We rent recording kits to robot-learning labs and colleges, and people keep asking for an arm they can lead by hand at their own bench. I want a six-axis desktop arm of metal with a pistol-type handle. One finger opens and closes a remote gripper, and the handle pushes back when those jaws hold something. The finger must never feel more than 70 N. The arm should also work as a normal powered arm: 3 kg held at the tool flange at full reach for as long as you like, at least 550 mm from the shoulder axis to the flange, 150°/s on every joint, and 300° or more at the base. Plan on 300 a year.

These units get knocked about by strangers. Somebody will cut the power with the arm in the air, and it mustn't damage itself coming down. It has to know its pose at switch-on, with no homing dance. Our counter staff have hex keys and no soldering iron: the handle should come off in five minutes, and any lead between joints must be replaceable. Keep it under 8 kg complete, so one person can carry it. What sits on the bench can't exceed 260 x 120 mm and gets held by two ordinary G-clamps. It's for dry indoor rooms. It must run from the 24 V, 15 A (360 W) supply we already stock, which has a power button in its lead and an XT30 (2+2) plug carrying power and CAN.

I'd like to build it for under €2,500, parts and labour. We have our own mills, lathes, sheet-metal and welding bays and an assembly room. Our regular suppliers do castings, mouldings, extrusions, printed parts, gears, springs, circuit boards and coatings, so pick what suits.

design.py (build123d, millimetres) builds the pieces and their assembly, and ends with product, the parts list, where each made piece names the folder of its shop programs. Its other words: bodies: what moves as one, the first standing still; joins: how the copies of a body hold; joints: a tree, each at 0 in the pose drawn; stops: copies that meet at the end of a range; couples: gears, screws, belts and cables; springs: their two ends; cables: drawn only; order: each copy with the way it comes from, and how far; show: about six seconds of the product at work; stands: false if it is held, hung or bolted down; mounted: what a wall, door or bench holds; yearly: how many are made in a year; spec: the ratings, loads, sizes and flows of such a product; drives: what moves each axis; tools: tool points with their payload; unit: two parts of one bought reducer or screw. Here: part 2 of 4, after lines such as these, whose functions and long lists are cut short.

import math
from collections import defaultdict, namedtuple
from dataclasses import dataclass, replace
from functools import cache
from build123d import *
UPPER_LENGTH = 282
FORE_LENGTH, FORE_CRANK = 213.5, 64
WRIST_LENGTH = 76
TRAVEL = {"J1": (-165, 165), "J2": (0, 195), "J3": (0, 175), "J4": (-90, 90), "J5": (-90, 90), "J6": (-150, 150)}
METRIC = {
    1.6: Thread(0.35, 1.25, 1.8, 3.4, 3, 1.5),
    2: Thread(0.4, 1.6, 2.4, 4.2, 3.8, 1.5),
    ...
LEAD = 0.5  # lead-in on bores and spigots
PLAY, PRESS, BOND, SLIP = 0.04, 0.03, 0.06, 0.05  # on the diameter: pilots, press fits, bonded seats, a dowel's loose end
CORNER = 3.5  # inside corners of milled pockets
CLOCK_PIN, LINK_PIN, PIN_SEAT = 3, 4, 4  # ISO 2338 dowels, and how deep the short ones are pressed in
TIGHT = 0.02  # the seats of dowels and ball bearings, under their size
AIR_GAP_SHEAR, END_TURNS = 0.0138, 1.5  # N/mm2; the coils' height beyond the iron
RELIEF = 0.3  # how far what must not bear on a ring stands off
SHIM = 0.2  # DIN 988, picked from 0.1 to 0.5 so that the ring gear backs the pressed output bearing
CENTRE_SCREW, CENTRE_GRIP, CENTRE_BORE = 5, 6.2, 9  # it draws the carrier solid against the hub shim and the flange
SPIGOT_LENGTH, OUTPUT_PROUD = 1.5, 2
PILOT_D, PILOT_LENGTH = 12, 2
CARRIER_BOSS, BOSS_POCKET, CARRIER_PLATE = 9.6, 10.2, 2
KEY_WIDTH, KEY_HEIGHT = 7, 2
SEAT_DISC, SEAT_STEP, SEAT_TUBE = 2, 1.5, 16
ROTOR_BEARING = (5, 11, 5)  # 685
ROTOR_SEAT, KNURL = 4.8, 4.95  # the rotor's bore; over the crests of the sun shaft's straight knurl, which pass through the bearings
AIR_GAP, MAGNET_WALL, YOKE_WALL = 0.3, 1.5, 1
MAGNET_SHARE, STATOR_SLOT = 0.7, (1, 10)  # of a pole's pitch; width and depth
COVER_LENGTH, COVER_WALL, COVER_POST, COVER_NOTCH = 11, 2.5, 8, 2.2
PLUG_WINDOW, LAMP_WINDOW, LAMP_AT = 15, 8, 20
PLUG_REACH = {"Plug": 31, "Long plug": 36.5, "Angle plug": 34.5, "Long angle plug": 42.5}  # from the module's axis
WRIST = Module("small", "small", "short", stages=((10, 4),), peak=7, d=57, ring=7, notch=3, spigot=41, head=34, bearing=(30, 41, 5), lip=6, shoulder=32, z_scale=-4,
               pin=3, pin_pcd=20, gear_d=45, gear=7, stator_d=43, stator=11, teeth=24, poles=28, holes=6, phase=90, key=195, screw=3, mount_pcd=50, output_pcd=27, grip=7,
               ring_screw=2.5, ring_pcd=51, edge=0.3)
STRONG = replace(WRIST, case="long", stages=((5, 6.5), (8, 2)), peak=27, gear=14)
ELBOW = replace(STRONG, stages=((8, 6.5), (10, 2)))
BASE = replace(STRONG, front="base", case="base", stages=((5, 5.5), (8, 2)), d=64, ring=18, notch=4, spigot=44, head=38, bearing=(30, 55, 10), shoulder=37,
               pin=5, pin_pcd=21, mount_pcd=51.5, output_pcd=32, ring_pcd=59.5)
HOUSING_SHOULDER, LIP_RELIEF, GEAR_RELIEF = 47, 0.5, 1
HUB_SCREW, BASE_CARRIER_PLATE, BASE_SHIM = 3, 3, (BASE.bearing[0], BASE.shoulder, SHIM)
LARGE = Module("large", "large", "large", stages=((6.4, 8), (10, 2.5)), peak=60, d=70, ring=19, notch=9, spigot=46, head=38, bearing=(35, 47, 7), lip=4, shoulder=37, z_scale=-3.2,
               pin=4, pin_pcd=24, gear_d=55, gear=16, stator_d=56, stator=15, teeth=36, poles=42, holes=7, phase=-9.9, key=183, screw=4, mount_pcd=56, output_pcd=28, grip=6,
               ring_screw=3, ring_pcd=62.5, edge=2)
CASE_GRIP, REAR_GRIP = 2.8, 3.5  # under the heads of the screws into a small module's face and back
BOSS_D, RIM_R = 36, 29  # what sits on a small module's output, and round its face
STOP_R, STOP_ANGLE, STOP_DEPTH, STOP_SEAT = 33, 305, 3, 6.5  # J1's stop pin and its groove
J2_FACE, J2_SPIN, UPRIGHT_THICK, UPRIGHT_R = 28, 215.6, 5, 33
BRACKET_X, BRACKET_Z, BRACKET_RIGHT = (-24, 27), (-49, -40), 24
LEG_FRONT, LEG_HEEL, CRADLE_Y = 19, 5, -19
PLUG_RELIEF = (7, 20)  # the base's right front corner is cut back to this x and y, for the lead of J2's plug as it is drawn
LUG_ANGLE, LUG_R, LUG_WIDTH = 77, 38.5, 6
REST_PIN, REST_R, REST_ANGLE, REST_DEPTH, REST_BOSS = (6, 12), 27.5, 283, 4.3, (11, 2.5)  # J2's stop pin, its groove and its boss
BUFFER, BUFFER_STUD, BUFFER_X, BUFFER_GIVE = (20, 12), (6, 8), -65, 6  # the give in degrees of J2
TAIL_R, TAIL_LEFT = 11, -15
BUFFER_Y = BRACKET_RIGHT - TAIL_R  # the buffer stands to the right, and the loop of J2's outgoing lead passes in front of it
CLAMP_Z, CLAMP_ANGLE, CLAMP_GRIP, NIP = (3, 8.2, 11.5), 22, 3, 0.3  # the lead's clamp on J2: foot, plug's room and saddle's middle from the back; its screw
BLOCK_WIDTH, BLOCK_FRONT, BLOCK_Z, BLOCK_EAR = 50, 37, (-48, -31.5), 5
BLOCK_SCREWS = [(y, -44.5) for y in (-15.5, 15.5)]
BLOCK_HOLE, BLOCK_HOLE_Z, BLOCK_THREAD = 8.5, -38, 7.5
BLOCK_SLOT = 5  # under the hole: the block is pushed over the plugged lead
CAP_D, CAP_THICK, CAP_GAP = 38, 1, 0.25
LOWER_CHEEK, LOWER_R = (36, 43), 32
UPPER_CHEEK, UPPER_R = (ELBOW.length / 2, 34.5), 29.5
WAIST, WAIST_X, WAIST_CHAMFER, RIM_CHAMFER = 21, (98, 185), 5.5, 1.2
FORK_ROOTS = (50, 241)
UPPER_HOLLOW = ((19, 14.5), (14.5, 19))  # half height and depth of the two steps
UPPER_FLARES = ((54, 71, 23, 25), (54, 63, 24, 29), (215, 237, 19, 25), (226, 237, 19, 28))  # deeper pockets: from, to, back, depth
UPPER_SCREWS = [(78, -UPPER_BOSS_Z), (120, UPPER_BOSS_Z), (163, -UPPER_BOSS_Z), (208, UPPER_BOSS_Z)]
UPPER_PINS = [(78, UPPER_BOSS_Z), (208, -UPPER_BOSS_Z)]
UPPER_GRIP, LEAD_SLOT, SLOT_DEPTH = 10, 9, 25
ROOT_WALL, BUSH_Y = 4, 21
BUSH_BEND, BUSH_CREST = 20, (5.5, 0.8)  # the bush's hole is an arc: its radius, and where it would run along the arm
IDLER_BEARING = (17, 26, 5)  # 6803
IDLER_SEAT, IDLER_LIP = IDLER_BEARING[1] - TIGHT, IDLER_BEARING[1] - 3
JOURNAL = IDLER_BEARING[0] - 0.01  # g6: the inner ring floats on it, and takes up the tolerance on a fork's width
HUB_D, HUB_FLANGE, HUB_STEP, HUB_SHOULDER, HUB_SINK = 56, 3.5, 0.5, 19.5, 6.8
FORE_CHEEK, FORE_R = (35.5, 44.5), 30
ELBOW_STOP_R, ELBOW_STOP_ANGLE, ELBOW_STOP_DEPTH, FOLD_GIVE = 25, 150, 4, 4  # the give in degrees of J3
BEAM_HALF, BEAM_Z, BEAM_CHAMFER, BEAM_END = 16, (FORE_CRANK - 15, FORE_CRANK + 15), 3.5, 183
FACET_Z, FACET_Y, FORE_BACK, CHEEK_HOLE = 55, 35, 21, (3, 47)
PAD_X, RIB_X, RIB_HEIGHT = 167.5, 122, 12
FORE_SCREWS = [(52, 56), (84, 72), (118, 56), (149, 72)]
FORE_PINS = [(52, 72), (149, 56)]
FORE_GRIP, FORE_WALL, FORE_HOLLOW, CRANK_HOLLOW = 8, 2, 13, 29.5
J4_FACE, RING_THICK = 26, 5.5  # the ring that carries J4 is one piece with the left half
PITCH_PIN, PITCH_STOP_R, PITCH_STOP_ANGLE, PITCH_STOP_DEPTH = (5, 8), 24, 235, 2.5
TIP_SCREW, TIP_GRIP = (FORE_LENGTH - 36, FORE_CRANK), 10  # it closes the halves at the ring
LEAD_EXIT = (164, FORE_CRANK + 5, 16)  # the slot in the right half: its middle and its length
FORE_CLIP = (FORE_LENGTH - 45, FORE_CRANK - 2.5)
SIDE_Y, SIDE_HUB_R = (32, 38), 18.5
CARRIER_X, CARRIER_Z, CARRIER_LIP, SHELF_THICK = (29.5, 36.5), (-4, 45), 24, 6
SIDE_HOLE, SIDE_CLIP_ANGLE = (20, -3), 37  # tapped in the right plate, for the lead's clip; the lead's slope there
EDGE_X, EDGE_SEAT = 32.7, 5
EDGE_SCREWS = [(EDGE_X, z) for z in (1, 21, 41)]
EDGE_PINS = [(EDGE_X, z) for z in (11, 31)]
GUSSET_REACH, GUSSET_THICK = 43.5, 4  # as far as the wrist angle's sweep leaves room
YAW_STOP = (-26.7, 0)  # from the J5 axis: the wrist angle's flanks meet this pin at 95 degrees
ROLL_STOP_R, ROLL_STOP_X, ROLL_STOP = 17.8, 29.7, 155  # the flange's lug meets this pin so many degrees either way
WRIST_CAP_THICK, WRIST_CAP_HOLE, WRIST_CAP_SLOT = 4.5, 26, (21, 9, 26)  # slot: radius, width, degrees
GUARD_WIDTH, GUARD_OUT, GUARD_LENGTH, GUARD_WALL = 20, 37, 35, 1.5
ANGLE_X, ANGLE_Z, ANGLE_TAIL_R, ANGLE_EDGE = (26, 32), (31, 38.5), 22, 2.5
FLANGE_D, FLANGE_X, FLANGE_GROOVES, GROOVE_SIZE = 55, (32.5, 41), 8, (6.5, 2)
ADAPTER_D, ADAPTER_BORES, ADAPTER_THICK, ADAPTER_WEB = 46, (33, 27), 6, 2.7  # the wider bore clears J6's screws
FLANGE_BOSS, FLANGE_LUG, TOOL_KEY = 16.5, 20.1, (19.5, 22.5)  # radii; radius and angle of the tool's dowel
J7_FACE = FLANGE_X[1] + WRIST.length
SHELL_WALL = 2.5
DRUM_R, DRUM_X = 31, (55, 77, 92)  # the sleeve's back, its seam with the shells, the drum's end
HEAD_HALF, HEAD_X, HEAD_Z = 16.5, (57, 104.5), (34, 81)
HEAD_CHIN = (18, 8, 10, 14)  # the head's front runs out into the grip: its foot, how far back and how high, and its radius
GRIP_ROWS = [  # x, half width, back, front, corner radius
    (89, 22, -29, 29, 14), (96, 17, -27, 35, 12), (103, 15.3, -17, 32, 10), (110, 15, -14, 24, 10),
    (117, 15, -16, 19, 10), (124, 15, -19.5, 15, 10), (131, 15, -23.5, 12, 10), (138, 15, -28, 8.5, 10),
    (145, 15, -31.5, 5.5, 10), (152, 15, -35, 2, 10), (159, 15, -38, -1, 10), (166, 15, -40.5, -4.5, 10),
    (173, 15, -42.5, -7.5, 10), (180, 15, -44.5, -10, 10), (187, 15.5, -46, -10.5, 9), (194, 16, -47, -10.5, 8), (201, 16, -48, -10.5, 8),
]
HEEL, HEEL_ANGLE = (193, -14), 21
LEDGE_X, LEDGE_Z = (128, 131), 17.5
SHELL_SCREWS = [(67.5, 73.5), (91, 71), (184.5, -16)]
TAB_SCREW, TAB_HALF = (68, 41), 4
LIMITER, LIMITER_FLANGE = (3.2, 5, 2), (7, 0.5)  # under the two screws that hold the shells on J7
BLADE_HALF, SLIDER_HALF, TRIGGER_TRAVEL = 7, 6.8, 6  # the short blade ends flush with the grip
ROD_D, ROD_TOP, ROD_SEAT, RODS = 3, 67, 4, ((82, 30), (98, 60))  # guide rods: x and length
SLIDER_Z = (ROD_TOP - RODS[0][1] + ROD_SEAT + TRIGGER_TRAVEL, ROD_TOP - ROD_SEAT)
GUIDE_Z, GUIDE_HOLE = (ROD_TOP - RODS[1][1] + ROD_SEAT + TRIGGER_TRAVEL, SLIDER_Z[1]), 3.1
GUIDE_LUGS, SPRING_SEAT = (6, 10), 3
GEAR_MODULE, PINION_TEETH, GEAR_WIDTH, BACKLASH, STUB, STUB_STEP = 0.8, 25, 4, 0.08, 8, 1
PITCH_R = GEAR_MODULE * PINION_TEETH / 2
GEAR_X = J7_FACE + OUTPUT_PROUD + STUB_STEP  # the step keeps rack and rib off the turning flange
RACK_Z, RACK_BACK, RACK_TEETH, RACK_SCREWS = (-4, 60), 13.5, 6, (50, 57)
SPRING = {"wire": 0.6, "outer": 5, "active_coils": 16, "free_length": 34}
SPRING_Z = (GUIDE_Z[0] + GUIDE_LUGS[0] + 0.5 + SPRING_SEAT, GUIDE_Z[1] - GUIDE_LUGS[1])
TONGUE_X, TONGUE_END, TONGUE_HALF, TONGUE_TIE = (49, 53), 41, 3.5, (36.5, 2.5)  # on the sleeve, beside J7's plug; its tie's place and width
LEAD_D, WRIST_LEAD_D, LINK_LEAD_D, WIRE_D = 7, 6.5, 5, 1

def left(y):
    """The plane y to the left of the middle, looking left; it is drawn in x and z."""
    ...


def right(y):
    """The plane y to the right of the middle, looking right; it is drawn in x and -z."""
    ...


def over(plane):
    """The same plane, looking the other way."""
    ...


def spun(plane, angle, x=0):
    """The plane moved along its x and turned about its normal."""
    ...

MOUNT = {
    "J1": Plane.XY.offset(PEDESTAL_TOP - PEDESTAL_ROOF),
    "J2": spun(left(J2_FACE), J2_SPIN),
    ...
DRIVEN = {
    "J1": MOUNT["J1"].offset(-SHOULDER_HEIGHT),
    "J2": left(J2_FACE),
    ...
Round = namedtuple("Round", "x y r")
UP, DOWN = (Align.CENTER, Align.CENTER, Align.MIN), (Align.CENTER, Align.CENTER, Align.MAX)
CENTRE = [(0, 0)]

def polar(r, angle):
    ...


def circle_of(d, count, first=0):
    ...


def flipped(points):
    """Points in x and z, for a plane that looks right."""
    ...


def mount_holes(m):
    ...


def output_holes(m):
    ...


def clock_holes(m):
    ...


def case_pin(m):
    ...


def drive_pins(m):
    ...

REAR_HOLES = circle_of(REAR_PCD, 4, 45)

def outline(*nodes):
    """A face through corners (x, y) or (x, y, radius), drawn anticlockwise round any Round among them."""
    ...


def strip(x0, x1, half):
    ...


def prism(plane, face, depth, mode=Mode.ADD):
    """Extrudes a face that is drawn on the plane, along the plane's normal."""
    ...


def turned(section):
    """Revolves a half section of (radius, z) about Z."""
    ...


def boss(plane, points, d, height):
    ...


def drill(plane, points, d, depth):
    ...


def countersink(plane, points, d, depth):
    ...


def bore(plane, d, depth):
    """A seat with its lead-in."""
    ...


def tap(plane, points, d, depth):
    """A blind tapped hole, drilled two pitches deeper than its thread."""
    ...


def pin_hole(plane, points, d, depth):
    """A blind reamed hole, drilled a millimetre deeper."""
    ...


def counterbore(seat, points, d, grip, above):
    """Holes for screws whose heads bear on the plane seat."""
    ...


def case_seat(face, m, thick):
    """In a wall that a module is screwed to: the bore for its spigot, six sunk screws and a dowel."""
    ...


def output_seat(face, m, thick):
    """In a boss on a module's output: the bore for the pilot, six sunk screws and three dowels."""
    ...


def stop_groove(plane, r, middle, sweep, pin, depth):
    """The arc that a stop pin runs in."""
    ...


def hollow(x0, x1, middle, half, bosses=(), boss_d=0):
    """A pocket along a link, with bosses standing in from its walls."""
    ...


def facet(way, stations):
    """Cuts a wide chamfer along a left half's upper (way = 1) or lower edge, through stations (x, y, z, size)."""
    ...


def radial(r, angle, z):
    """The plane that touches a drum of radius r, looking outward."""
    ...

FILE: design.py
@cache
def make_shoulder_bracket():
    (back, front), (under, top), outer = BRACKET_X, BRACKET_Z, J2_FACE + UPRIGHT_THICK
    output = DRIVEN["J1"].offset(OUTPUT_PROUD)
    leg = [(back, under), (LEG_FRONT, under), (LEG_FRONT, -20), (back, -20)]
    with BuildPart() as bracket:
        prism(left(outer), outline(*leg), -CRADLE_Y - outer)
        drill(left(J2_FACE), CENTRE, LARGE.d + 1, J2_FACE)
        with BuildSketch(left(outer)) as upright:
            Circle(UPRIGHT_R)
            Polygon(*leg, align=None)
            fillet([v for v in upright.vertices() if under < v.Y < 0], 9)
            with PolarLocations(UPRIGHT_R - 2, 1, LUG_ANGLE):
                Polygon((0, -LUG_WIDTH), (LUG_R - UPRIGHT_R + 2, -LUG_WIDTH / 2), (LUG_R - UPRIGHT_R + 2, LUG_WIDTH / 2), (0, LUG_WIDTH), align=None)
            fillet([v for v in upright.vertices() if v.Y > 1 and math.hypot(v.X, v.Y) < UPRIGHT_R + 0.01], 6.5)
        extrude(amount=-UPRIGHT_THICK)
        base = outline((back, -outer), (LEG_FRONT, -outer), (front, CRADLE_Y - 3), (front, PLUG_RELIEF[1]), (PLUG_RELIEF[0], BRACKET_RIGHT),
                       Round(BUFFER_X, BUFFER_Y, TAIL_R), (back, TAIL_LEFT, 5.5))
        prism(Plane.XY.offset(under), base, top - under)
        with BuildSketch(left(outer)), Locations((back, under)):
            Rectangle(2 * LEG_HEEL, 2 * LEG_HEEL)
            with Locations((LEG_HEEL, LEG_HEEL)):
                Circle(LEG_HEEL, mode=Mode.SUBTRACT)
        extrude(amount=-outer - CRADLE_Y, mode=Mode.SUBTRACT)
        boss(output, CENTRE, BASE.head + 2, under - output.origin.Z)
        output_seat(DRIVEN["J1"], BASE, top - output.origin.Z)
        boss(left(outer), [polar(REST_R, REST_ANGLE)], *REST_BOSS)
        bore(over(MOUNT["J2"]), LARGE.spigot, UPRIGHT_THICK + REST_BOSS[1])
        drill(MOUNT["J2"].offset(UPRIGHT_THICK), mount_holes(LARGE), METRIC[LARGE.screw].clear, UPRIGHT_THICK)
        drill(MOUNT["J2"].offset(UPRIGHT_THICK), case_pin(LARGE), CLOCK_PIN + SLIP, UPRIGHT_THICK)
        drill(left(outer + REST_BOSS[1]), [polar(REST_R, REST_ANGLE)], REST_PIN[0] - TIGHT, UPRIGHT_THICK + REST_BOSS[1])
        drill(Plane.XY.offset(top), [(BUFFER_X, BUFFER_Y)], BUFFER_STUD[0], top - under)
        with BuildSketch(left(outer)):
            with Locations((-5, -42.5)):
                SlotOverall(24, 6)
            with Locations((12, -38)):
                SlotOverall(10, 5, rotation=90)
        extrude(amount=-2, mode=Mode.SUBTRACT)
        tap(Plane.YZ.offset(front), BLOCK_SCREWS, 4, BLOCK_THREAD)
        pin_hole(over(Plane.XY.offset(under)), [polar(STOP_R, -STOP_ANGLE)], LINK_PIN - TIGHT, STOP_SEAT)
    return bracket.part


@cache
def make_clamp_block():
    back, (under, top), half = BRACKET_X[1], BLOCK_Z, BLOCK_WIDTH / 2
    with BuildPart() as block:
        prism(left(half), outline((back, under), (BLOCK_FRONT, under), (BLOCK_FRONT, top), (BLOCK_FRONT - 4, top + 3.5), (back, top + 3.5)), -BLOCK_WIDTH)
        chamfer(block.edges().filter_by(Axis.X).group_by(Axis.Z)[0], 5)
        ear = outline((back, top), (BLOCK_FRONT - 5, top), (BLOCK_FRONT - 5, top + 7), (back, top + 7))
        prism(left(half), ear, -BLOCK_EAR)
        prism(left(-half), ear, BLOCK_EAR)
        with BuildSketch(Plane.YZ.offset(back)), Locations((0, BLOCK_HOLE_Z)):
            RectangleRounded(BLOCK_HOLE, BLOCK_HOLE, 1.5)
            Rectangle(BLOCK_SLOT, top - under, align=(Align.CENTER, Align.MAX))
        extrude(amount=BLOCK_FRONT - back, mode=Mode.SUBTRACT)
        mouth = outline((back, 0), (BLOCK_FRONT - 1, 0), (BLOCK_FRONT - 1, BLOCK_HOLE / 2 - 0.5), (back + 3, BLOCK_HOLE / 2 + 2, 10), (back, BLOCK_HOLE + 2))
        nip = BLOCK_HOLE_Z + BLOCK_HOLE / 2 - BRACKET_Z[1]  # here the lead turns to J2's plug, and its braid is nipped on the bracket
        prism(Plane.XY.offset(BRACKET_Z[1]), mouth, nip, Mode.SUBTRACT)
        room = strip(0, PLUG_REACH["Long angle plug"] + 0.5, PLUG_WINDOW / 2)  # for J2's plug
        prism(spun(MOUNT["J2"].offset(COVER_POST + RELIEF - LARGE.length), 90), room, -COVER_POST, Mode.SUBTRACT)
        counterbore(Plane.YZ.offset(back + 6), BLOCK_SCREWS, 4, 6, BLOCK_FRONT - back)
    return block.part

# ---------------------------------------------------------------- upper arm
@cache
def upper_half():
    """The left half of the upper arm, hollow, before its seats and holes."""
    start, end = -LOWER_R - 5, UPPER_LENGTH + UPPER_R + 5
    side = outline(Round(0, 0, LOWER_R), (33, -WAIST, 30), (FORK_ROOTS[1], -WAIST, 60), Round(UPPER_LENGTH, 0, UPPER_R), (FORK_ROOTS[1] - 15, WAIST, 80), (WAIST_X[0] + 22, WAIST, 150))
    skin = outline((start, 1), (start, -LOWER_CHEEK[1]), (27, -LOWER_CHEEK[1], 40), (WAIST_X[0], -WAIST, 60), (WAIST_X[1], -WAIST, 60), (FORK_ROOTS[1], -UPPER_CHEEK[1], 50), (end, -UPPER_CHEEK[1]), (end, 1))
    lower_fork = outline((start, 1), (start, -LOWER_CHEEK[0]), (35, -LOWER_CHEEK[0], 12), (FORK_ROOTS[0], -29, 7), (FORK_ROOTS[0], 1))
    upper_fork = outline((FORK_ROOTS[1], 1), (FORK_ROOTS[1], -UPPER_CHEEK[0], 7), (end, -UPPER_CHEEK[0]), (end, 1))
    below = Plane.XY.offset(-50)
    with BuildPart() as half:
        prism(Plane.XZ, side, LOWER_CHEEK[1] + 1)
        prism(below, skin, 100, Mode.INTERSECT)
        outer = [f for f in half.faces() if f.normal_at().Y < -0.5]
        chamfer([e for e in Shell(outer).edges() if sum(any(e.is_same(x) for x in f.edges()) for f in outer) == 1], RIM_CHAMFER)
        for s in (-1, 1):
            thick = [WAIST + (s > 0) * more for more in (6.5, 2.5, 0, 0, 1)]  # the back swells toward both cheeks
            stations = zip((52, WAIST_X[0] - 3, WAIST_X[0] + 24, WAIST_X[1] + 3, 236), (-35.3, -WAIST - 0.5, -WAIST, -WAIST - 0.5, -33.3), thick,
                           (0.3, WAIST_CHAMFER + 0.5, WAIST_CHAMFER, WAIST_CHAMFER + 0.5, 0.3))
            facet(s, [(x, y, s * z, size) for x, y, z, size in stations])
        prism(below, lower_fork, 100, Mode.SUBTRACT)
        prism(below, upper_fork, 100, Mode.SUBTRACT)
        for height, depth in UPPER_HOLLOW:
            prism(Plane.XZ, hollow(FORK_ROOTS[0] + ROOT_WALL, FORK_ROOTS[1] - ROOT_WALL, 0, height, UPPER_SCREWS + UPPER_PINS, 11), depth, Mode.SUBTRACT)
        front = -UPPER_HOLLOW[0][0]
        for x0, x1, back, depth in UPPER_FLARES:
            prism(Plane.XZ, hollow(x0, x1, (back + front) / 2, (back - front) / 2), depth, Mode.SUBTRACT)
    return half.part


def lead_slot(x):
    return outline(Round(x - 18.5, 0, LEAD_SLOT / 2), Round(x + 18.5, 0, LEAD_SLOT / 2))


@cache
def make_upper_arm_left():
    outside, seam = left(LOWER_CHEEK[1]), right(0)
    with BuildPart() as arm:
        add(upper_half())
        boss(DRIVEN["J2"].offset(OUTPUT_PROUD), CENTRE, LARGE.head + 2, LOWER_CHEEK[0] - J2_FACE - OUTPUT_PROUD)
        drill(outside, CENTRE, CAP_D, CAP_THICK)
        output_seat(DRIVEN["J2"], LARGE, LOWER_CHEEK[1] - J2_FACE - OUTPUT_PROUD)
        case_seat(MOUNT["J3"], ELBOW, UPPER_CHEEK[1] - UPPER_CHEEK[0])
        drill(spun(left(UPPER_CHEEK[1]), 0, UPPER_LENGTH), [polar(ELBOW_STOP_R, ELBOW_STOP_ANGLE)], REST_PIN[0] - TIGHT, UPPER_CHEEK[1] - UPPER_CHEEK[0])
        tap(seam, flipped(UPPER_SCREWS), 4, 11.5)
        pin_hole(seam, flipped(UPPER_PINS), LINK_PIN - TIGHT, 6)
        sweep = TRAVEL["J2"][1] + BUFFER_GIVE
        stop_groove(right(-LOWER_CHEEK[0]), REST_R, 180 - REST_ANGLE + BUFFER_GIVE - sweep / 2, sweep, REST_PIN[0], REST_DEPTH)
        prism(Plane.XZ, lead_slot(FORK_ROOTS[0]), SLOT_DEPTH, Mode.SUBTRACT)
    return arm.part


@cache
def make_upper_arm_right():
    elbow = spun(right(UPPER_CHEEK[1]), 0, UPPER_LENGTH)
    with BuildPart() as arm:
        add(mirror(upper_half(), Plane.XZ, mode=Mode.PRIVATE))
        drill(right(LOWER_CHEEK[1]), CENTRE, CAP_D, CAP_THICK)
        bore(left(-LOWER_CHEEK[0]), IDLER_SEAT, IDLER_BEARING[2])
        drill(right(LOWER_CHEEK[1]), CENTRE, IDLER_LIP, LOWER_CHEEK[1] - LOWER_CHEEK[0])
        bore(elbow, IDLER_SEAT, IDLER_BEARING[2])
        drill(elbow, CENTRE, IDLER_LIP, UPPER_CHEEK[1] - UPPER_CHEEK[0])
        counterbore(spun(right(UPPER_CHEEK[0] + REAR_GRIP), 0, UPPER_LENGTH), REAR_HOLES, 3, REAR_GRIP, 6)
        counterbore(right(UPPER_GRIP), flipped(UPPER_SCREWS), 4, UPPER_GRIP, LOWER_CHEEK[1])
        pin_hole(Plane.XZ, UPPER_PINS, LINK_PIN + SLIP, 7)
        prism(Plane.XZ, lead_slot(FORK_ROOTS[1]), -SLOT_DEPTH, Mode.SUBTRACT)
    return arm.part


def in_bush(x):
    """The middle of a lead bush's hole at x, and its way on."""
    slope = math.asin((BUSH_CREST[0] - x) / BUSH_BEND)
    return (x, BUSH_Y, BUSH_CREST[1] - BUSH_BEND * (1 - math.cos(slope))), (math.cos(slope), 0, math.sin(slope))


@cache
def make_lead_bush():
    """It shuts the slot in a fork's root and grips the lead, which is pushed in from the side. Its flanges straddle the wall.
    Its hole is curved, so that at J2 the lead leaves it already turned into its loop."""
    wide, thick, gap = LEAD_SLOT - 2 * RELIEF, ROOT_WALL + 2 * RELIEF, 0.1
    with BuildPart() as bush:
        with Locations((0, gap, 0)):
            Box(thick + 2, SLOT_DEPTH - 2 * gap, wide, align=(Align.CENTER, Align.MIN, Align.CENTER))
            for side, deep in ((1, BUSH_Y - 4), (-1, SLOT_DEPTH - 2 * gap)):
                with Locations((side * (thick + 1) / 2, 0, 0)):
                    Box(1, deep, LEAD_SLOT + 4, align=(Align.CENTER, Align.MIN, Align.CENTER))
        with Locations(right(BUSH_Y)), Locations((BUSH_CREST[0], BUSH_BEND - BUSH_CREST[1])):
            Torus(BUSH_BEND, (LINK_LEAD_D - NIP) / 2, mode=Mode.SUBTRACT)
        for side in (1, -1):
            countersink(Plane(in_bush(side * (thick / 2 + 1))[0], z_dir=(side, 0, 0)), CENTRE, LINK_LEAD_D + 1.2, 1)
        with Locations((0, BUSH_Y, 0)):
            Box(2 * thick, LINK_LEAD_D - 1.5, wide, align=UP, mode=Mode.SUBTRACT)
    return bush.part


@cache
def make_joint_cap():
    with BuildPart() as cap:
        Cylinder(CAP_D / 2 - CAP_GAP, CAP_THICK, align=UP)
    return cap.part


# ---------------------------------------------------------------- forearm
def on_back(z, inset):
    """The point at the height z that lies inset under the forearm's sloping back."""
    normal = math.atan2(BEAM_Z[1], FORE_BACK) + math.acos(FORE_R / math.hypot(FORE_BACK, BEAM_Z[1]))
    return (FORE_R - inset - z * math.sin(normal)) / math.cos(normal), z


@cache
def fore_half():
    """The left half of the forearm, hollow, before its seats and holes."""
    (under, top), (inner, outer) = BEAM_Z, FORE_CHEEK
    start, below = -FORE_R - 5, Plane.XY.offset(-FORE_R - 5)
    side = outline(Round(0, 0, FORE_R), (FORE_R, under, 9), (BEAM_END, under), (BEAM_END, top), (FORE_BACK, top, 12))
    skin = outline((start, 1), (start, -outer), (FORE_R + 0.5, -outer), (FORE_R + 0.5 + outer - BEAM_HALF, -BEAM_HALF, 18), (BEAM_END + 1, -BEAM_HALF), (BEAM_END + 1, 1))
    fork = outline((start, start), (FORE_R + 12, start), (FORE_R + 12, under), (start, under))
    with BuildPart() as half:
        prism(Plane.XZ, side, outer)
        prism(below, skin, 150, Mode.INTERSECT)
        prism(Plane.YZ.offset(start), outline((-outer, FACET_Z), (-FACET_Y, top), (-FACET_Y, top + 1), (-outer - 1, top + 1), (-outer - 1, FACET_Z)), 100, Mode.SUBTRACT)
        prism(Plane.XZ, fork, inner, Mode.SUBTRACT)
        for s, z in zip((-1, 1), BEAM_Z):
            facet(s, [(x, -BEAM_HALF, z, size) for x, size in ((74, -0.5), (84, BEAM_CHAMFER), (PAD_X - 22.5, BEAM_CHAMFER), (PAD_X - 10.5, -0.5))])
        height = (top - under) / 2 - FORE_WALL
        prism(Plane.XZ, hollow(FORE_BACK + 3, PAD_X - 4.5, FORE_CRANK, height, FORE_SCREWS + FORE_PINS, 9), FORE_HOLLOW, Mode.SUBTRACT)
        crank = [on_back(under + 3, ROOT_WALL), (FORE_R + 12, under + 3), (FORE_R + 12, top - 3), on_back(top - 3, ROOT_WALL)]
        prism(Plane.XZ, outline(*[(*corner, CORNER) for corner in crank]), CRANK_HOLLOW, Mode.SUBTRACT)
        with BuildSketch(Plane.XZ), Locations((FORE_BACK - 4, FORE_CRANK)):  # the lead's way in
            SlotOverall(36, LEAD_SLOT)
        extrude(amount=LEAD_SLOT / 2, mode=Mode.SUBTRACT)
        drill(left(outer), [CHEEK_HOLE], 2.5, 2)
    return half.part


@cache
def make_elbow_bush():
    """It lies in the window between the forearm's halves, and grips the lead, which is pushed in from the side."""
    half, near, far = LEAD_SLOT / 2, -RELIEF, ROOT_WALL + RELIEF
    edge = [(half + 1.5, near - 1), (half + 1.5, near), (half - RELIEF, near), (half - RELIEF, far), (half + 1.5, far), (half + 1.5, far + 1)]
    section = [on_back(FORE_CRANK + way * z, inset) for way in (1, -1) for z, inset in edge[::way]]
    with BuildPart() as bush:
        prism(left(half - 0.1), outline(*section), 0.2 - LEAD_SLOT)
        drill(Plane.YZ.offset(FORE_R), [(0, FORE_CRANK)], LINK_LEAD_D - 0.2, FORE_R)
        with Locations((0, 0, FORE_CRANK)):
            Box(FORE_R, LEAD_SLOT, LINK_LEAD_D - 1.5, align=(Align.MIN, Align.MIN, Align.CENTER), mode=Mode.SUBTRACT)
    return bush.part


@cache
def make_forearm_left():
    (inner, outer), seam = FORE_CHEEK, right(0)
    ring_face = Plane(Pos(FORE_LENGTH, 0, FORE_CRANK) * MOUNT["J4"].location)
    with BuildPart() as arm:
        add(fore_half())
        prism(left(BEAM_HALF), outline((PAD_X, BEAM_Z[0]), (BEAM_END, BEAM_Z[0]), (BEAM_END, BEAM_Z[1]), (PAD_X, BEAM_Z[1])), J4_FACE - BEAM_HALF)
        with BuildSketch(left(J4_FACE)) as ring, Locations((FORE_LENGTH, FORE_CRANK)):
            Circle(RIM_R)
            Rectangle(FORE_LENGTH - PAD_X, BEAM_Z[1] - BEAM_Z[0], align=(Align.MAX, Align.CENTER))
            fillet([v for v in ring.vertices() if PAD_X + 1 < v.X < FORE_LENGTH], 9)
        extrude(amount=RING_THICK)
        case_seat(ring_face, STRONG, RING_THICK)
        drill(left(J4_FACE + RING_THICK), [Vector(FORE_LENGTH, FORE_CRANK) + polar(PITCH_STOP_R, PITCH_STOP_ANGLE)], PITCH_PIN[0] - TIGHT, RING_THICK)
        prism(Plane.XY.offset(FORE_CRANK - RIB_HEIGHT / 2), outline((RIB_X, -BEAM_HALF), (PAD_X - CORNER, -J4_FACE), (PAD_X, -J4_FACE), (PAD_X, -BEAM_HALF)), RIB_HEIGHT)
        boss(DRIVEN["J3"].offset(OUTPUT_PROUD), CENTRE, BOSS_D, inner - UPPER_CHEEK[0] - OUTPUT_PROUD)
        drill(left(outer), CENTRE, CAP_D, CAP_THICK)
        output_seat(DRIVEN["J3"], ELBOW, outer - UPPER_CHEEK[0] - OUTPUT_PROUD)
        sweep = TRAVEL["J3"][1] + FOLD_GIVE
        stop_groove(right(-inner), ELBOW_STOP_R, 180 - ELBOW_STOP_ANGLE - FOLD_GIVE + sweep / 2, sweep, REST_PIN[0], ELBOW_STOP_DEPTH)
        tap(seam, flipped(FORE_SCREWS), 3, 9)
        pin_hole(seam, flipped(FORE_PINS), LINK_PIN - TIGHT, 6)
        counterbore(left(TIP_GRIP), [TIP_SCREW], 4, TIP_GRIP, outer)
    return arm.part


@cache
def make_forearm_right():
    inner, outer = FORE_CHEEK
    shoulder = left(-UPPER_CHEEK[1] - RELIEF)
    with BuildPart() as arm:
        add(mirror(fore_half(), Plane.XZ, mode=Mode.PRIVATE))
        boss(left(-inner), CENTRE, HUB_SHOULDER, inner - UPPER_CHEEK[1] - RELIEF)
        boss(shoulder, CENTRE, JOURNAL, IDLER_BEARING[2])
        chamfer(arm.edges().filter_by(GeomType.CIRCLE).filter_by(lambda e: abs(e.radius - JOURNAL / 2) < 0.01).sort_by(Axis.Y)[0], LEAD)
        drill(right(outer), CENTRE, CAP_D, CAP_THICK)
        counterbore(right(FORE_GRIP), flipped(FORE_SCREWS), 3, FORE_GRIP, outer)
        pin_hole(Plane.XZ, FORE_PINS, LINK_PIN + SLIP, 7)
        tap(Plane.XZ, [TIP_SCREW], 4, 11.5)
        with BuildSketch(Plane.XZ), Locations(LEAD_EXIT[:2]):
            SlotOverall(LEAD_EXIT[2], LEAD_SLOT - 2)
        extrude(amount=-BEAM_HALF, mode=Mode.SUBTRACT)
        tap(right(BEAM_HALF), flipped([FORE_CLIP]), 3, 5.5)
    return arm.part


# ---------------------------------------------------------------- wrist
@cache
def side_plate():
    (inner, outer), front, (under, top) = SIDE_Y, CARRIER_X[1], CARRIER_Z
    with BuildPart() as plate:
        prism(left(inner), outline(Round(0, 0, SIDE_HUB_R), (22, -SIDE_HUB_R + 3, 25), (front, under), (front, top), (CARRIER_LIP, top)), outer - inner)
        prism(left(inner), outline((0.5, 18.5, 2), (13.5, 13, 2), (25.5, 20, 2), (25.5, 41, 2)), outer - inner, Mode.SUBTRACT)
        prism(left(inner), outline((17, 10, 2), (26.5, -9, 2), (26.5, 16, 2)), outer - inner, Mode.SUBTRACT)
        drill(left(outer), [SIDE_HOLE], 3, outer - inner)
        pin_hole(right(-inner), flipped(EDGE_PINS), CLOCK_PIN + SLIP, 8 - EDGE_SEAT + RELIEF)
        drill(left(outer), EDGE_SCREWS, METRIC[3].clear, outer - inner)
        drill(left(outer), EDGE_SCREWS, METRIC[3].bore, 1.7)
    return plate.part


@cache
def make_side_plate_left():
    with BuildPart() as plate:
        add(side_plate())
        boss(DRIVEN["J4"].offset(OUTPUT_PROUD), CENTRE, ELBOW.head, SIDE_Y[0] - J4_FACE - OUTPUT_PROUD)
        output_seat(DRIVEN["J4"], ELBOW, SIDE_Y[1] - J4_FACE - OUTPUT_PROUD)
        stop_groove(right(-SIDE_Y[0]), PITCH_STOP_R, -PITCH_STOP_ANGLE, 2 * TRAVEL["J4"][1], PITCH_PIN[0], PITCH_STOP_DEPTH)
    return plate.part


@cache
def make_side_plate_right():
    with BuildPart() as plate:
        add(mirror(side_plate(), Plane.XZ, mode=Mode.PRIVATE))
        bore(left(-SIDE_Y[0]), IDLER_SEAT, IDLER_BEARING[2])
        drill(right(SIDE_Y[1]), CENTRE, IDLER_LIP, SIDE_Y[1] - SIDE_Y[0])
    return plate.part


@cache
def make_wrist_carrier():
    (back, front), (under, top), (inner, outer) = CARRIER_X, CARRIER_Z, SIDE_Y
    shelf, web, far = top - SHELF_THICK, inner - GUSSET_THICK, GUSSET_REACH + 8
    with BuildPart() as gusset:
        prism(left(inner), outline((front, under), (GUSSET_REACH, shelf, 4.5), (far, shelf), (far, top), (front, top)), -inner)
        prism(Plane.XY.offset(under), outline((front, web), (front, -web, 6.5), (far + 9, -web), (far + 9, web)), top - under, Mode.SUBTRACT)
    with BuildPart() as carrier:
        prism(left(inner), outline((back, under), (front, under), (front, top), (CARRIER_LIP, top), (CARRIER_LIP, top - SHELF_THICK), (back, top - SHELF_THICK)), -2 * inner)
        prism(Plane.XY.offset(top), outline((front, -outer), Round(WRIST_LENGTH, 0, RIM_R), (front, outer)), -SHELF_THICK)
        add(gusset.part)
        case_seat(MOUNT["J5"], WRIST, SHELF_THICK)
        drill(spun(Plane.XY.offset(top), 0, WRIST_LENGTH), [YAW_STOP], LINK_PIN - TIGHT, SHELF_THICK)
        for side, mirrored in ((left(inner), list), (right(inner), flipped)):
            tap(side, mirrored(EDGE_SCREWS), 3, 7)
            pin_hole(side, mirrored(EDGE_PINS), CLOCK_PIN - TIGHT, EDGE_SEAT)
    return carrier.part


@cache
def make_wrist_cap():
    """From z = 0 on the back of J5: the cap with its two cable guards."""
    top, drum = WRIST_CAP_THICK, WRIST.d / 2
    radius, width, span = WRIST_CAP_SLOT
    bottom = top - GUARD_LENGTH
    guard = [(GUARD_OUT - 6, top), (GUARD_OUT, top - 7), (GUARD_OUT, bottom + 3), (GUARD_OUT - 3, bottom)]
    way = [(GUARD_OUT - 4.5, 0), (GUARD_OUT - GUARD_WALL, -2.7), (GUARD_OUT - GUARD_WALL, bottom)]
    with BuildPart() as guards:
        prism(Plane.YZ.offset(-GUARD_WIDTH / 2), outline(*guard, *[(-y, z) for y, z in guard[::-1]]), GUARD_WIDTH)
        prism(Plane.YZ.offset(GUARD_WALL - GUARD_WIDTH / 2), outline(*way, *[(-y, z) for y, z in way[::-1]]), GUARD_WIDTH - 2 * GUARD_WALL, Mode.SUBTRACT)
        drill(Plane.XY, CENTRE, 2 * drum + 0.6, GUARD_LENGTH)
        grip, wall = NIP - drum - WRIST_LEAD_D, GUARD_WALL - GUARD_OUT  # a rib in the left guard nips J6's lead on the case
        rib = outline((wall, bottom + 3), (grip, bottom + 6), (grip, bottom + 12), (wall, bottom + 13))
        prism(Plane.YZ.offset(GUARD_WALL - GUARD_WIDTH / 2), rib, GUARD_WIDTH - 2 * GUARD_WALL)
    with BuildPart() as cap:
        with BuildSketch():
            Circle(drum)
            Polygon(*[(x * sx, y * sy) for sx, sy, pair in ((1, 1, 1), (-1, 1, -1), (-1, -1, 1), (1, -1, -1)) for x, y in [(15, 24), (GUARD_WIDTH / 2, GUARD_OUT - 6)][::pair]], align=None)
        extrude(amount=top)
        chamfer(cap.faces().sort_by(Axis.Z)[-1].edges(), 1)
        add(guards.part)
        bore(Plane.XY.offset(top), WRIST_CAP_HOLE, top)
        for middle in (0, 180):
            slot = outline((radius - width / 2, -6.5, 2.5), (radius + width / 2 - 1.5, -span / 2 + 1.5, 3), (radius + width / 2 + 1, 0, 20), (radius + width / 2 - 1.5, span / 2 - 1.5, 3), (radius - width / 2, 6.5, 2.5))
            prism(Plane.XY.offset(top), Rot(0, 0, middle) * slot, 1.2 - top, Mode.SUBTRACT)
        counterbore(Plane.XY.offset(top - 2.5), REAR_HOLES, 3, top, 2.5)
    return cap.part


ROLL_STOP_SEAT = over(spun(Plane.XY.offset(-RIM_R), 0, ROLL_STOP_X))


@cache
def make_wrist_angle():
    (back, front), (under, top) = ANGLE_X, ANGLE_Z
    output = DRIVEN["J5"].offset(OUTPUT_PROUD)
    with BuildPart() as angle:
        prism(Plane.YZ.offset(back), outline(Round(0, 0, RIM_R), (RIM_R, top), (-RIM_R, top)), front - back)
        prism(Plane.XY.offset(under), outline(Round(0, 0, ANGLE_TAIL_R), (14, -RIM_R), (back, -RIM_R), (back, RIM_R), (14, RIM_R)), top - under)
        chamfer(angle.edges().filter_by(Axis.Y).group_by(Axis.Z)[-1].sort_by(Axis.X)[-1], ANGLE_EDGE)
        shoulders = outline((-RIM_R - 1, top + 1), (-RIM_R - 1, top - 6), (7 - RIM_R - 1, top + 1))
        for side in (Plane.YZ.offset(-RIM_R), Plane((front + 1, 0, 0), x_dir=(0, -1, 0), z_dir=(-1, 0, 0))):
            prism(side, shoulders, RIM_R + front + 1, Mode.SUBTRACT)
        boss(output, CENTRE, BOSS_D, output.origin.Z - top)
        output_seat(DRIVEN["J5"], WRIST, output.origin.Z - under)
        case_seat(MOUNT["J6"], WRIST, front - back)
        drill(ROLL_STOP_SEAT, CENTRE, CLOCK_PIN - TIGHT, RIM_R - ROLL_STOP_R)
    return angle.part


# ---------------------------------------------------------------- tool flange, along z from J6's face
FLANGE_Z = (FLANGE_X[0] - ANGLE_X[0], OUTPUT_PROUD + WRIST.grip, FLANGE_X[1] - ANGLE_X[0])  # back, floor, rim
FLANGE_SECTION = [
    (PILOT_D / 2, OUTPUT_PROUD + LEAD), (PILOT_D / 2 + LEAD, OUTPUT_PROUD), (FLANGE_LUG - 0.3, OUTPUT_PROUD), (FLANGE_LUG, OUTPUT_PROUD + 0.3), (FLANGE_LUG, FLANGE_Z[0]),
    (FLANGE_D / 2 - LEAD, FLANGE_Z[0]), (FLANGE_D / 2, FLANGE_Z[0] + LEAD), (FLANGE_D / 2, FLANGE_Z[2] - 0.3), (FLANGE_D / 2 - 0.3, FLANGE_Z[2]),
    (ADAPTER_D / 2 + LEAD, FLANGE_Z[2]), (ADAPTER_D / 2, FLANGE_Z[2] - LEAD), (ADAPTER_D / 2, FLANGE_Z[1]), (PILOT_D / 2, FLANGE_Z[1]),
]
ADAPTER_R = (ADAPTER_D - PLAY) / 2
ADAPTER_SECTION = [
    (ADAPTER_BORES[0] / 2, 0), (ADAPTER_R - LEAD, 0), (ADAPTER_R, LEAD), (ADAPTER_R, ADAPTER_THICK - 0.3), (ADAPTER_R - 0.3, ADAPTER_THICK),
    (ADAPTER_BORES[1] / 2, ADAPTER_THICK), (ADAPTER_BORES[1] / 2, ADAPTER_THICK - ADAPTER_WEB), (ADAPTER_BORES[0] / 2, ADAPTER_THICK - ADAPTER_WEB),
]
LOCK_ANGLES, LOCK_Z, LOCK_THREAD = (0, 90, 180, 270), ADAPTER_THICK / 2, (ADAPTER_D - ADAPTER_BORES[1]) / 2 + 0.5  # the four screws that hold a tool
GROOVE_FLOOR = FLANGE_D / 2 - GROOVE_SIZE[1]


@cache
def make_tool_flange():
    floor = Plane.XY.offset(FLANGE_Z[1])
    lug = 180 - ROLL_STOP - math.degrees(CLOCK_PIN / 2 / ROLL_STOP_R)
    with BuildPart() as flange:
        turned(FLANGE_SECTION)
        with BuildSketch():
            Circle(FLANGE_D / 2)
            Circle(FLANGE_BOSS, mode=Mode.SUBTRACT)
            Polygon((0, 0), polar(FLANGE_D, 90 - lug), polar(FLANGE_D, 90 + lug), align=None, mode=Mode.SUBTRACT)
        extrude(amount=FLANGE_Z[0], mode=Mode.SUBTRACT)
        drill(floor, [polar(*TOOL_KEY)], CLOCK_PIN + SLIP, WRIST.grip)
        drill(floor, output_holes(WRIST), METRIC[3].clear, WRIST.grip)
        drill(floor, clock_holes(WRIST), CLOCK_PIN + SLIP, WRIST.grip)
        with BuildSketch(), PolarLocations(GROOVE_FLOOR + 3, FLANGE_GROOVES):
            RectangleRounded(6, GROOVE_SIZE[0] + 2, 1.5)
        extrude(amount=FLANGE_Z[2], mode=Mode.SUBTRACT)
        for angle in LOCK_ANGLES:
            drill(radial(GROOVE_FLOOR, angle, FLANGE_Z[1] + LOCK_Z), CENTRE, METRIC[3].clear, 4)
    return flange.part


@cache
def make_tool_adapter():
    with BuildPart() as adapter:
        turned(ADAPTER_SECTION)
        counterbore(over(Plane.XY.offset(ADAPTER_THICK - ADAPTER_WEB)), REAR_HOLES, 3, ADAPTER_WEB, ADAPTER_THICK)
        drill(Plane.XY.offset(ADAPTER_THICK), [polar(*TOOL_KEY)], CLOCK_PIN - TIGHT, ADAPTER_THICK)
        for angle in LOCK_ANGLES:
            drill(radial(ADAPTER_D / 2, angle, LOCK_Z), CENTRE, 3, LOCK_THREAD)
    return adapter.part


# ---------------------------------------------------------------- leader handle
def drum_outline(inset=0):
    """Across the drum, in y and z: round about the module, drawn out to the head."""
    return outline(Round(0, 0, DRUM_R - inset), (HEAD_HALF - inset, HEAD_Z[0]), (inset - HEAD_HALF, HEAD_Z[0]))


def grip(inset, rows):
    sections = []
    for x, half, back, front, radius in rows:
        y, z0, z1, r = half - inset, back + 1.25 * inset, front - 1.15 * inset, radius - inset
        sections.append(Plane.YZ.offset(x) * outline((-y, z0, r), (y, z0, r), (y, z1, r), (-y, z1, r)))
    return Solid.make_loft([s.outer_wire() for s in sections])

def head(inset):
    (back, front), top, (foot, run, rise, radius) = HEAD_X, HEAD_Z[1], HEAD_CHIN
    side = outline((back + inset - 2, foot), (front - run - inset, foot), (front - inset, foot + rise, radius - inset),
                   (front - inset, top - 4 - inset, 8 - inset), (back + inset + 18, top - inset, 60), (back + inset + 1, top - inset, 7 - inset))
    with BuildPart() as box:
        prism(left(HEAD_HALF - inset), side, -2 * (HEAD_HALF - inset))
        fillet([e for f in box.faces().filter_by(Axis.Y) for e in f.edges() if e.center().Z > foot + 1], 3.5 - inset)
    return box.part


def heel(inset):
    return Plane((HEEL[0] - inset, 0, HEEL[1]), x_dir=(0, 1, 0), z_dir=(math.cos(math.radians(HEEL_ANGLE)), 0, -math.sin(math.radians(HEEL_ANGLE))))


HANDLE_SCREWS = mount_holes(WRIST)[::3]


@cache
def handle():
    """Both shells as one body."""
    seam, end = DRUM_X[1:]
    wide = 2 * HEAD_HALF - 2
    with BuildPart() as stock:
        add(grip(0, GRIP_ROWS))
        split(bisect_by=heel(0), keep=Keep.BOTTOM)
        fillet(stock.faces().filter_by(GeomType.PLANE).sort_by(Axis.X)[-1].edges(), 2.5)
    with BuildPart() as room:
        add(grip(SHELL_WALL, GRIP_ROWS))
        split(bisect_by=heel(SHELL_WALL), keep=Keep.BOTTOM)
    with BuildPart() as body:
        prism(Plane.YZ.offset(seam), drum_outline(0.01), end - seam)
        fillet([e for e in body.faces().sort_by(Axis.X)[-1].edges() if e.center().Z < HEAD_Z[0] - 1], 3)
        add(head(0))
        add(stock.part)
        prism(left(BLADE_HALF + 1.5), outline((LEDGE_X[0], 8), (LEDGE_X[1] + 5, 8), (LEDGE_X[1], 13, 3), (LEDGE_X[1] - 0.5, LEDGE_Z, 1), (LEDGE_X[0], LEDGE_Z, 1)), -2 * BLADE_HALF - 3)
        add(head(SHELL_WALL), mode=Mode.SUBTRACT)
        add(room.part, mode=Mode.SUBTRACT)
        prism(Plane.YZ.offset(seam), outline((-40, -40), (40, -40), (40, HEAD_Z[0]), (-40, HEAD_Z[0])), -40, Mode.SUBTRACT)
        drill(MOUNT["J7"], CENTRE, WRIST.d + 0.2, J7_FACE - seam + 1)
        drill(MOUNT["J7"].offset(SPIGOT_LENGTH + 0.7), CENTRE, WRIST.spigot + 0.5, 3)
        drill(MOUNT["J7"].offset(OUTPUT_PROUD + 0.5), CENTRE, WRIST.head + 1, 3)
        prism(left(BLADE_HALF + 0.4), outline((HEAD_X[1] - 4, 0), (LEDGE_X[0] - 0.3, 0), (LEDGE_X[0] - 0.3, 59.5), (HEAD_X[1] - 4, 59.5)), -2 * BLADE_HALF - 0.8, Mode.SUBTRACT)
        for (x, z), half in zip(SHELL_SCREWS + [TAB_SCREW], (wide / 2, wide / 2, 10, wide / 2)):
            boss(left(-half), [(x, z)], 8.5, 2 * half)
        drill(left(TAB_HALF), [TAB_SCREW], 12, 2 * TAB_HALF)
        for x, length in RODS:
            with Locations((x, 0, ROD_TOP - length - 1.2), (x, 0, SLIDER_Z[1])):
                Box(5.4, wide - 1, ROD_SEAT + 1.2, align=UP)
            drill(Plane.XY.offset(ROD_TOP), [(x, 0)], ROD_D - PRESS, length)  # the shells nip the rod
        with Locations((RODS[1][0], 0, SPRING_Z[0])):
            Box(5.4, wide - 1, SPRING_SEAT, align=DOWN)
        drill(Plane.XY.offset(SPRING_Z[0]), [(RODS[1][0], 0)], ROD_D + 0.4, SPRING_SEAT)
        rib = outline((GEAR_X, RACK_BACK), (GEAR_X + GEAR_WIDTH, RACK_BACK), (GEAR_X + GEAR_WIDTH, 16.3), (GEAR_X, 19))
        prism(Plane.XY.offset(-6), rib, 12)  # it holds the rack in mesh
        with Locations((GEAR_X + GEAR_WIDTH / 2, RACK_BACK + 0.3, RACK_Z[0] - TRIGGER_TRAVEL - 1)):
            Box(GEAR_WIDTH + 0.5, RACK_BACK, RACK_Z[1] - RACK_Z[0] + TRIGGER_TRAVEL + 2, align=(Align.CENTER, Align.MAX, Align.MIN), mode=Mode.SUBTRACT)
        drill(MOUNT["J7"].offset(LIMITER[2]), HANDLE_SCREWS, LIMITER[1] - PRESS, LIMITER[2])
        drill(MOUNT["J7"].offset(LIMITER[2] + 8), HANDLE_SCREWS, LIMITER_FLANGE[0] + 0.3, 8)
        drill(heel(0), [(0, -18)], 3, 1.2)
        drill(heel(0), [(0, -28)], 8, 0.8)
    return body.part


@cache
def make_handle_left():
    with BuildPart() as shell:
        add(handle())
        split(bisect_by=Plane.XZ, keep=Keep.TOP)
        counterbore(left(7), SHELL_SCREWS, 3, 7, 15)
        drill(right(-TAB_HALF), flipped([TAB_SCREW]), 4, 7)
    return shell.part


@cache
def make_handle_right():
    with BuildPart() as shell:
        add(handle())
        split(bisect_by=Plane.XZ, keep=Keep.BOTTOM)
        drill(Plane.XZ, SHELL_SCREWS, 4, 7)
        counterbore(right(TAB_HALF + 3), flipped([TAB_SCREW]), 3, 4, 15)
    return shell.part


@cache
def make_handle_sleeve():
    back, seam = DRUM_X[:2]
    with BuildPart() as sleeve:
        with BuildSketch(Plane.YZ.offset(back)):
            add(drum_outline())
            with Locations((0, HEAD_Z[0] - 0.2)):
                Rectangle(60, 5, align=(Align.CENTER, Align.MIN), mode=Mode.SUBTRACT)
        extrude(amount=seam - back - 0.2)
        fillet([e for e in sleeve.faces().sort_by(Axis.X)[0].edges() if e.center().Z < HEAD_Z[0] - 1], 1.5)
        prism(left(TAB_HALF), outline((TAB_SCREW[0] - 6, HEAD_Z[0] - 1), (TAB_SCREW[0] + 6, HEAD_Z[0] - 1), Round(*TAB_SCREW, 5)), -2 * TAB_HALF)
        (x0, x1), root = TONGUE_X, WRIST.d / 2
        tongue = outline((x0, root), (back + 6, root), (back + 6, DRUM_R - 0.5), (x1, TONGUE_TIE[0] - 1), (x1, TONGUE_END - 1.5), (x1 + 1, TONGUE_END - 1), (x1 + 1, TONGUE_END), (x0, TONGUE_END))
        prism(Plane.XY.offset(-TONGUE_HALF), tongue, 2 * TONGUE_HALF)
        drill(MOUNT["J7"], CENTRE, WRIST.d + 0.4, WRIST.length)
        drill(left(TAB_HALF), [TAB_SCREW], METRIC[3].clear, 2 * TAB_HALF)
    return sleeve.part


RACK_HOLES = [(GEAR_X + GEAR_WIDTH / 2, z) for z in RACK_SCREWS]


@cache
def make_trigger():
    """One fork: the finger pulls the short blade to close the remote jaws, and pushes the long one to open them."""
    low, high = SLIDER_Z
    blades = outline(
        (101, GUIDE_Z[0]), (112, GUIDE_Z[0]), (LEDGE_X[0] - 1, 19), (LEDGE_X[0] - 1, 25.5, 1), (112, 25.5, 15), (105.5, 33, 4), (108, 46.5, 4), (126, 45, 30), (138, 48.3, 0.8),
        (137.3, 51, 0.8), (116, 49, 24), (105, 59), (101, 59))
    back, lug, foot, tips = RODS[0][0] - 4, RODS[1][0] - 2.8, SPRING_Z[1], PITCH_R - GEAR_MODULE
    slider = outline((back, low), (lug, low), (lug, foot), (102, foot), (102, 58), (101, 58), (101, high), (back, high))
    span = lambda x0, x1, z0, z1: outline((x0, z0), (x1, z0), (x1, z1), (x0, z1))
    with BuildPart() as trigger:
        prism(left(BLADE_HALF), blades, -2 * BLADE_HALF)
        chamfer([e for f in trigger.faces().filter_by(Axis.Y) for e in f.edges()], 0.5)
        prism(left(SLIDER_HALF), slider, -2 * SLIDER_HALF)
        prism(left(SLIDER_HALF - 1), span(lug, 102, GUIDE_Z[0], GUIDE_Z[0] + GUIDE_LUGS[0]), 2 - 2 * SLIDER_HALF)
        prism(Plane.XZ, span(GEAR_X - 1, GEAR_X + GEAR_WIDTH, low, high), -tips)  # the rack's pad, and the lip that pushes it
        prism(Plane.XZ, span(GEAR_X, GEAR_X + GEAR_WIDTH, RACK_Z[1], high), 0.5 - RACK_BACK)
        drill(Plane.XY.offset(high), [(RODS[1][0], 0)], GUIDE_HOLE, GUIDE_Z[1] - GUIDE_Z[0])
        with BuildSketch(Plane.XY.offset(low)), Locations((RODS[0][0], 0)):
            SlotOverall(ROD_D + 1.3, ROD_D + 0.5)
        extrude(amount=high - low, mode=Mode.SUBTRACT)
        drill(left(SLIDER_HALF), RACK_HOLES, METRIC[2].clear, SLIDER_HALF + tips)
    return trigger.part


def involute_gear():
    """The pinion's outline, a tooth on +x."""
    base, tip, root = PITCH_R * math.cos(math.radians(20)), PITCH_R + GEAR_MODULE, PITCH_R - 1.25 * GEAR_MODULE
    roll = lambda r: math.sqrt((r / base) ** 2 - 1) - math.acos(base / r)
    half = lambda r: math.degrees(math.pi / 2 / PINION_TEETH - BACKLASH / 2 / PITCH_R + roll(PITCH_R) - roll(max(r, base)))
    radii = [base + (tip - base) * k / 4 for k in range(5)]
    edges = []
    for k in range(PINION_TEETH):
        a, step = k * 360 / PINION_TEETH, 360 / PINION_TEETH
        rising, falling = ([polar(r, a + s * half(r)) for r in radii[::-s]] for s in (-1, 1))
        edges += [Edge.make_line(polar(root, a - half(root)), rising[0]), Edge.make_spline(rising), Edge.make_line(rising[-1], falling[0]), Edge.make_spline(falling),
                  Edge.make_line(falling[-1], polar(root, a + half(root))), Edge.make_line(polar(root, a + half(root)), polar(root, a + step - half(root)))]
    return Face(Wire(edges))


@cache
def make_pinion():
    with BuildPart() as pinion:
        prism(Plane.XY, involute_gear(), GEAR_WIDTH)
        Box(STUB, STUB, 3 * GEAR_WIDTH, mode=Mode.SUBTRACT)
    return pinion.part


@cache
def make_rack():
    """Along z; the teeth point to -y from the pitch line at y = 0, with a gap at z = 0."""
    pitch, slope = math.pi * GEAR_MODULE, math.tan(math.radians(20))
    gap = lambda y: pitch / 4 + BACKLASH / 2 - y * slope
    tip, root = -GEAR_MODULE, 1.25 * GEAR_MODULE
    with BuildPart() as rack:
        prism(Plane.YZ, outline((tip, RACK_Z[0]), (RACK_BACK - PITCH_R, RACK_Z[0]), (RACK_BACK - PITCH_R, RACK_Z[1]), (tip, RACK_Z[1])), GEAR_WIDTH)
        for k in range(-1, RACK_TEETH - 1):
            space = outline((tip, k * pitch - gap(tip)), (root, k * pitch - gap(root)), (root, k * pitch + gap(root)), (tip, k * pitch + gap(tip)))
            prism(Plane.YZ, space, GEAR_WIDTH, Mode.SUBTRACT)
        drill(right(RACK_BACK - PITCH_R), [(GEAR_WIDTH / 2, -z) for z in RACK_SCREWS], 2, 6)
    return rack.part


@cache
def make_tube(bore_d, outside, length):
    with BuildPart() as tube:
        Cylinder(outside / 2, length, align=UP)
        Cylinder(bore_d / 2, length, align=UP, mode=Mode.SUBTRACT)
    return tube.part


def make_spring():
    return make_tube(SPRING["outer"] - 2 * SPRING["wire"], SPRING["outer"], SPRING_Z[1] - SPRING_Z[0])


# ---------------------------------------------------------------- bought pieces
@cache
def make_screw(standard, d, length):
    """ISO 4762 cap, ISO 7380 button or ISO 10642 countersunk socket screws."""
    r, pitch, socket = d / 2, METRIC[d].pitch, METRIC[d].socket
    shank = [(0, -length), (r - 0.7 * pitch, -length), (r, 0.7 * pitch - length)]
    head_r = {"ISO4762": METRIC[d].head / 2, "ISO7380": 0.95 * d, "ISO10642": 1.12 * d}[standard]
    top = {"ISO4762": d, "ISO7380": 0.55 * d, "ISO10642": 0}[standard]
    with BuildPart() as screw:
        if standard == "ISO4762":
            turned(shank + [(r, 0), (head_r, 0), (head_r, 0.9 * d), (head_r - 0.09 * d, top), (0, top)])
        elif standard == "ISO7380":
            turned(shank + [(r, 0), (head_r, 0), (head_r, 0.08 * d), (0.7 * d, 0.42 * d, 0.6 * d), (0.4 * d, top), (0, top)])
        else:
            turned(shank + [(r, r - head_r), (head_r, 0), (0, 0)])
        with BuildSketch(Plane.XY.offset(top)):
            RegularPolygon(socket / 2 * (1 if standard == "ISO4762" else 0.8), 6, major_radius=False)
        extrude(amount=-0.4 * d, mode=Mode.SUBTRACT)
    return screw.part


@cache
def make_dowel(d, length):
    with BuildPart() as dowel:
        turned([(0, 0), (d / 2 - 0.3, 0), (d / 2, 0.3), (d / 2, length - 0.3), (d / 2 - 0.3, length), (0, length)])
    return dowel.part


@cache
def make_insert(d, length):
    with BuildPart() as insert:
        Cylinder((d + 1) / 2, length, align=DOWN)
        drill(Plane.XY, CENTRE, d, length)
    return insert.part


def make_ball_ring(sizes, outer):
    bore_d, outside, width = sizes
    split_d = bore_d + 0.32 * (outside - bore_d)
    return make_tube(split_d + 0.4, outside, width) if outer else make_tube(bore_d, split_d, width)


def make_output_ring(m, outer):
    bore_d, outside, width = m.bearing
    middle = (bore_d + outside) / 2
    return make_tube(middle + 0.1, outside, width) if outer else make_tube(bore_d, middle - 0.1, width)


@cache
def make_limiter():
    bore_d, outside, length = LIMITER
    with BuildPart() as limiter:
        boss(Plane.XY, CENTRE, outside, length)
        boss(Plane.XY.offset(length), CENTRE, *LIMITER_FLANGE)
        drill(Plane.XY.offset(2 * length), CENTRE, bore_d, 2 * length)
    return limiter.part


def make_shim(m):
    return make_tube(m.gear_d - 10, m.gear_d - 0.1, SHIM)


@cache
def make_ring_gear(m):
    r, teeth, lip, back = (m.gear_d - PLAY) / 2, m.pitch_d / 2, m.bearing[1] / 2 - 1.5, m.z_gear - m.gear
    front = [(teeth, m.z_gear - 1), (lip, m.z_gear - 1), (lip, m.z_gear), (r, m.z_gear)]
    if m is BASE:  # it stands clear of the bearing, right on the stator seat
        front, back = [(teeth, m.z_gear - GEAR_RELIEF), (r, m.z_gear - GEAR_RELIEF)], back - SHIM
    with BuildPart() as gear:
        turned(front + [(r, back), (teeth, back)])
        with Locations(Pos(0, 0, back) * Rot(0, 0, m.key) * Pos(r, 0)):
            Box(2 * KEY_HEIGHT, KEY_WIDTH - 0.05, min(m.gear, -back - m.ring) - 0.5, align=UP)
    return gear.part


def carrier_threads(m):
    """Their places, size and length."""
    return (drive_pins(m), HUB_SCREW, PIN_SEAT + BASE_CARRIER_PLATE) if m is BASE else (CENTRE, CENTRE_SCREW, PIN_SEAT + CARRIER_PLATE)


@cache
def make_carrier(m):
    """The carriers with their planets, a layer of three for each stage, as one body without teeth"""
    teeth, front = m.pitch_d / 2 - 0.1, Plane.XY.offset(m.z_carrier)
    plate = over(front)
    with BuildPart() as carrier:
        boss(front, drive_pins(m), m.pin, PIN_SEAT)
        if m is not BASE:
            boss(front, CENTRE, CARRIER_BOSS, PIN_SEAT)
        for k, (ratio, face) in enumerate(m.stages):
            thick, d = (BASE_CARRIER_PLATE, m.shoulder) if m is BASE and not k else (CARRIER_PLATE, m.bearing[0] + 2)
            sun, layer = max(m.pitch_d / (ratio - 1), ROTOR_BEARING[0]) / 2 + 0.1, thick + face + 0.5
            planets, gears = circle_of(teeth + sun, 3, 60 * k + 15 * (m is BASE)), plate.offset(thick + RELIEF)
            boss(plate, CENTRE, d, thick)
            boss(plate, planets, 4, layer)
            boss(gears, planets, teeth - sun, face)
            if k + 1 < len(m.stages):  # this stage's sun stands on the next carrier
                boss(gears, CENTRE, 2 * sun - 0.4, layer - thick)
            plate = plate.offset(layer)
        drill(front.offset(PIN_SEAT), *carrier_threads(m))
    return carrier.part


@cache
def make_sun_shaft(m):
    """Its stepped end drives the rotor by a straight knurl, DIN 82 RAA 0.5; drawn plain"""
    r, end, tip = ROTOR_BEARING[0] / 2, m.z_rotor - 1.5, m.z_seat + SEAT_DISC + 0.5 + m.stages[-1][1]
    knurl, step = (ROTOR_SEAT + PRESS) / 2, m.z_seat - 2 * ROTOR_BEARING[2] + RELIEF
    with BuildPart() as sun:
        knurled_end = [(0, end), (knurl - 0.3, end), (knurl, end + 0.3), (knurl, step), (r, step)]
        turned(knurled_end + [(r, m.z_seat), (3.4, m.z_seat), (3.4, m.z_seat + 1.5), (r, m.z_seat + 1.5), (r, tip), (0, tip)])
    return sun.part


@cache
def make_stator(m):
    """From z = 0 at its rear end: a laminated star with a coil on each tooth."""
    r, (wide, deep) = m.stator_d / 2, STATOR_SLOT
    with BuildPart() as stator:
        Cylinder(r / 2 + 1, m.stator, align=UP)
        with BuildSketch(Plane.XY.offset(END_TURNS)):
            Circle(r)
            with PolarLocations(r, m.teeth, 180 / m.teeth):
                Rectangle(2 * deep, wide, mode=Mode.SUBTRACT)
        extrude(amount=m.stack)
        with PolarLocations(0.7 * r, m.teeth):
            Box(0.38 * r, 2.7 * r / m.teeth, m.stator, align=UP)
        drill(Plane.XY.offset(m.stator), CENTRE, SEAT_TUBE, m.stator)
    return stator.part


@cache
def make_magnet_ring(m):
    """From z = 0 at the stator's rear end: a steel yoke with a magnet for each pole."""
    r, inside = m.rotor_d / 2, m.stator_d / 2 + AIR_GAP
    with BuildPart() as ring:
        turned([(r - YOKE_WALL, -1.3), (r, -1.3), (r, m.stator - 1), (r - YOKE_WALL, m.stator - 1)])
        with BuildSketch(Plane.XY.offset(END_TURNS)):
            Circle(r - YOKE_WALL)
            Circle(inside, mode=Mode.SUBTRACT)
            with PolarLocations(inside, m.poles):
                Rectangle(6, (1 - MAGNET_SHARE) * math.pi * (2 * inside + MAGNET_WALL) / m.poles, mode=Mode.SUBTRACT)
        extrude(amount=m.stack)
    return ring.part
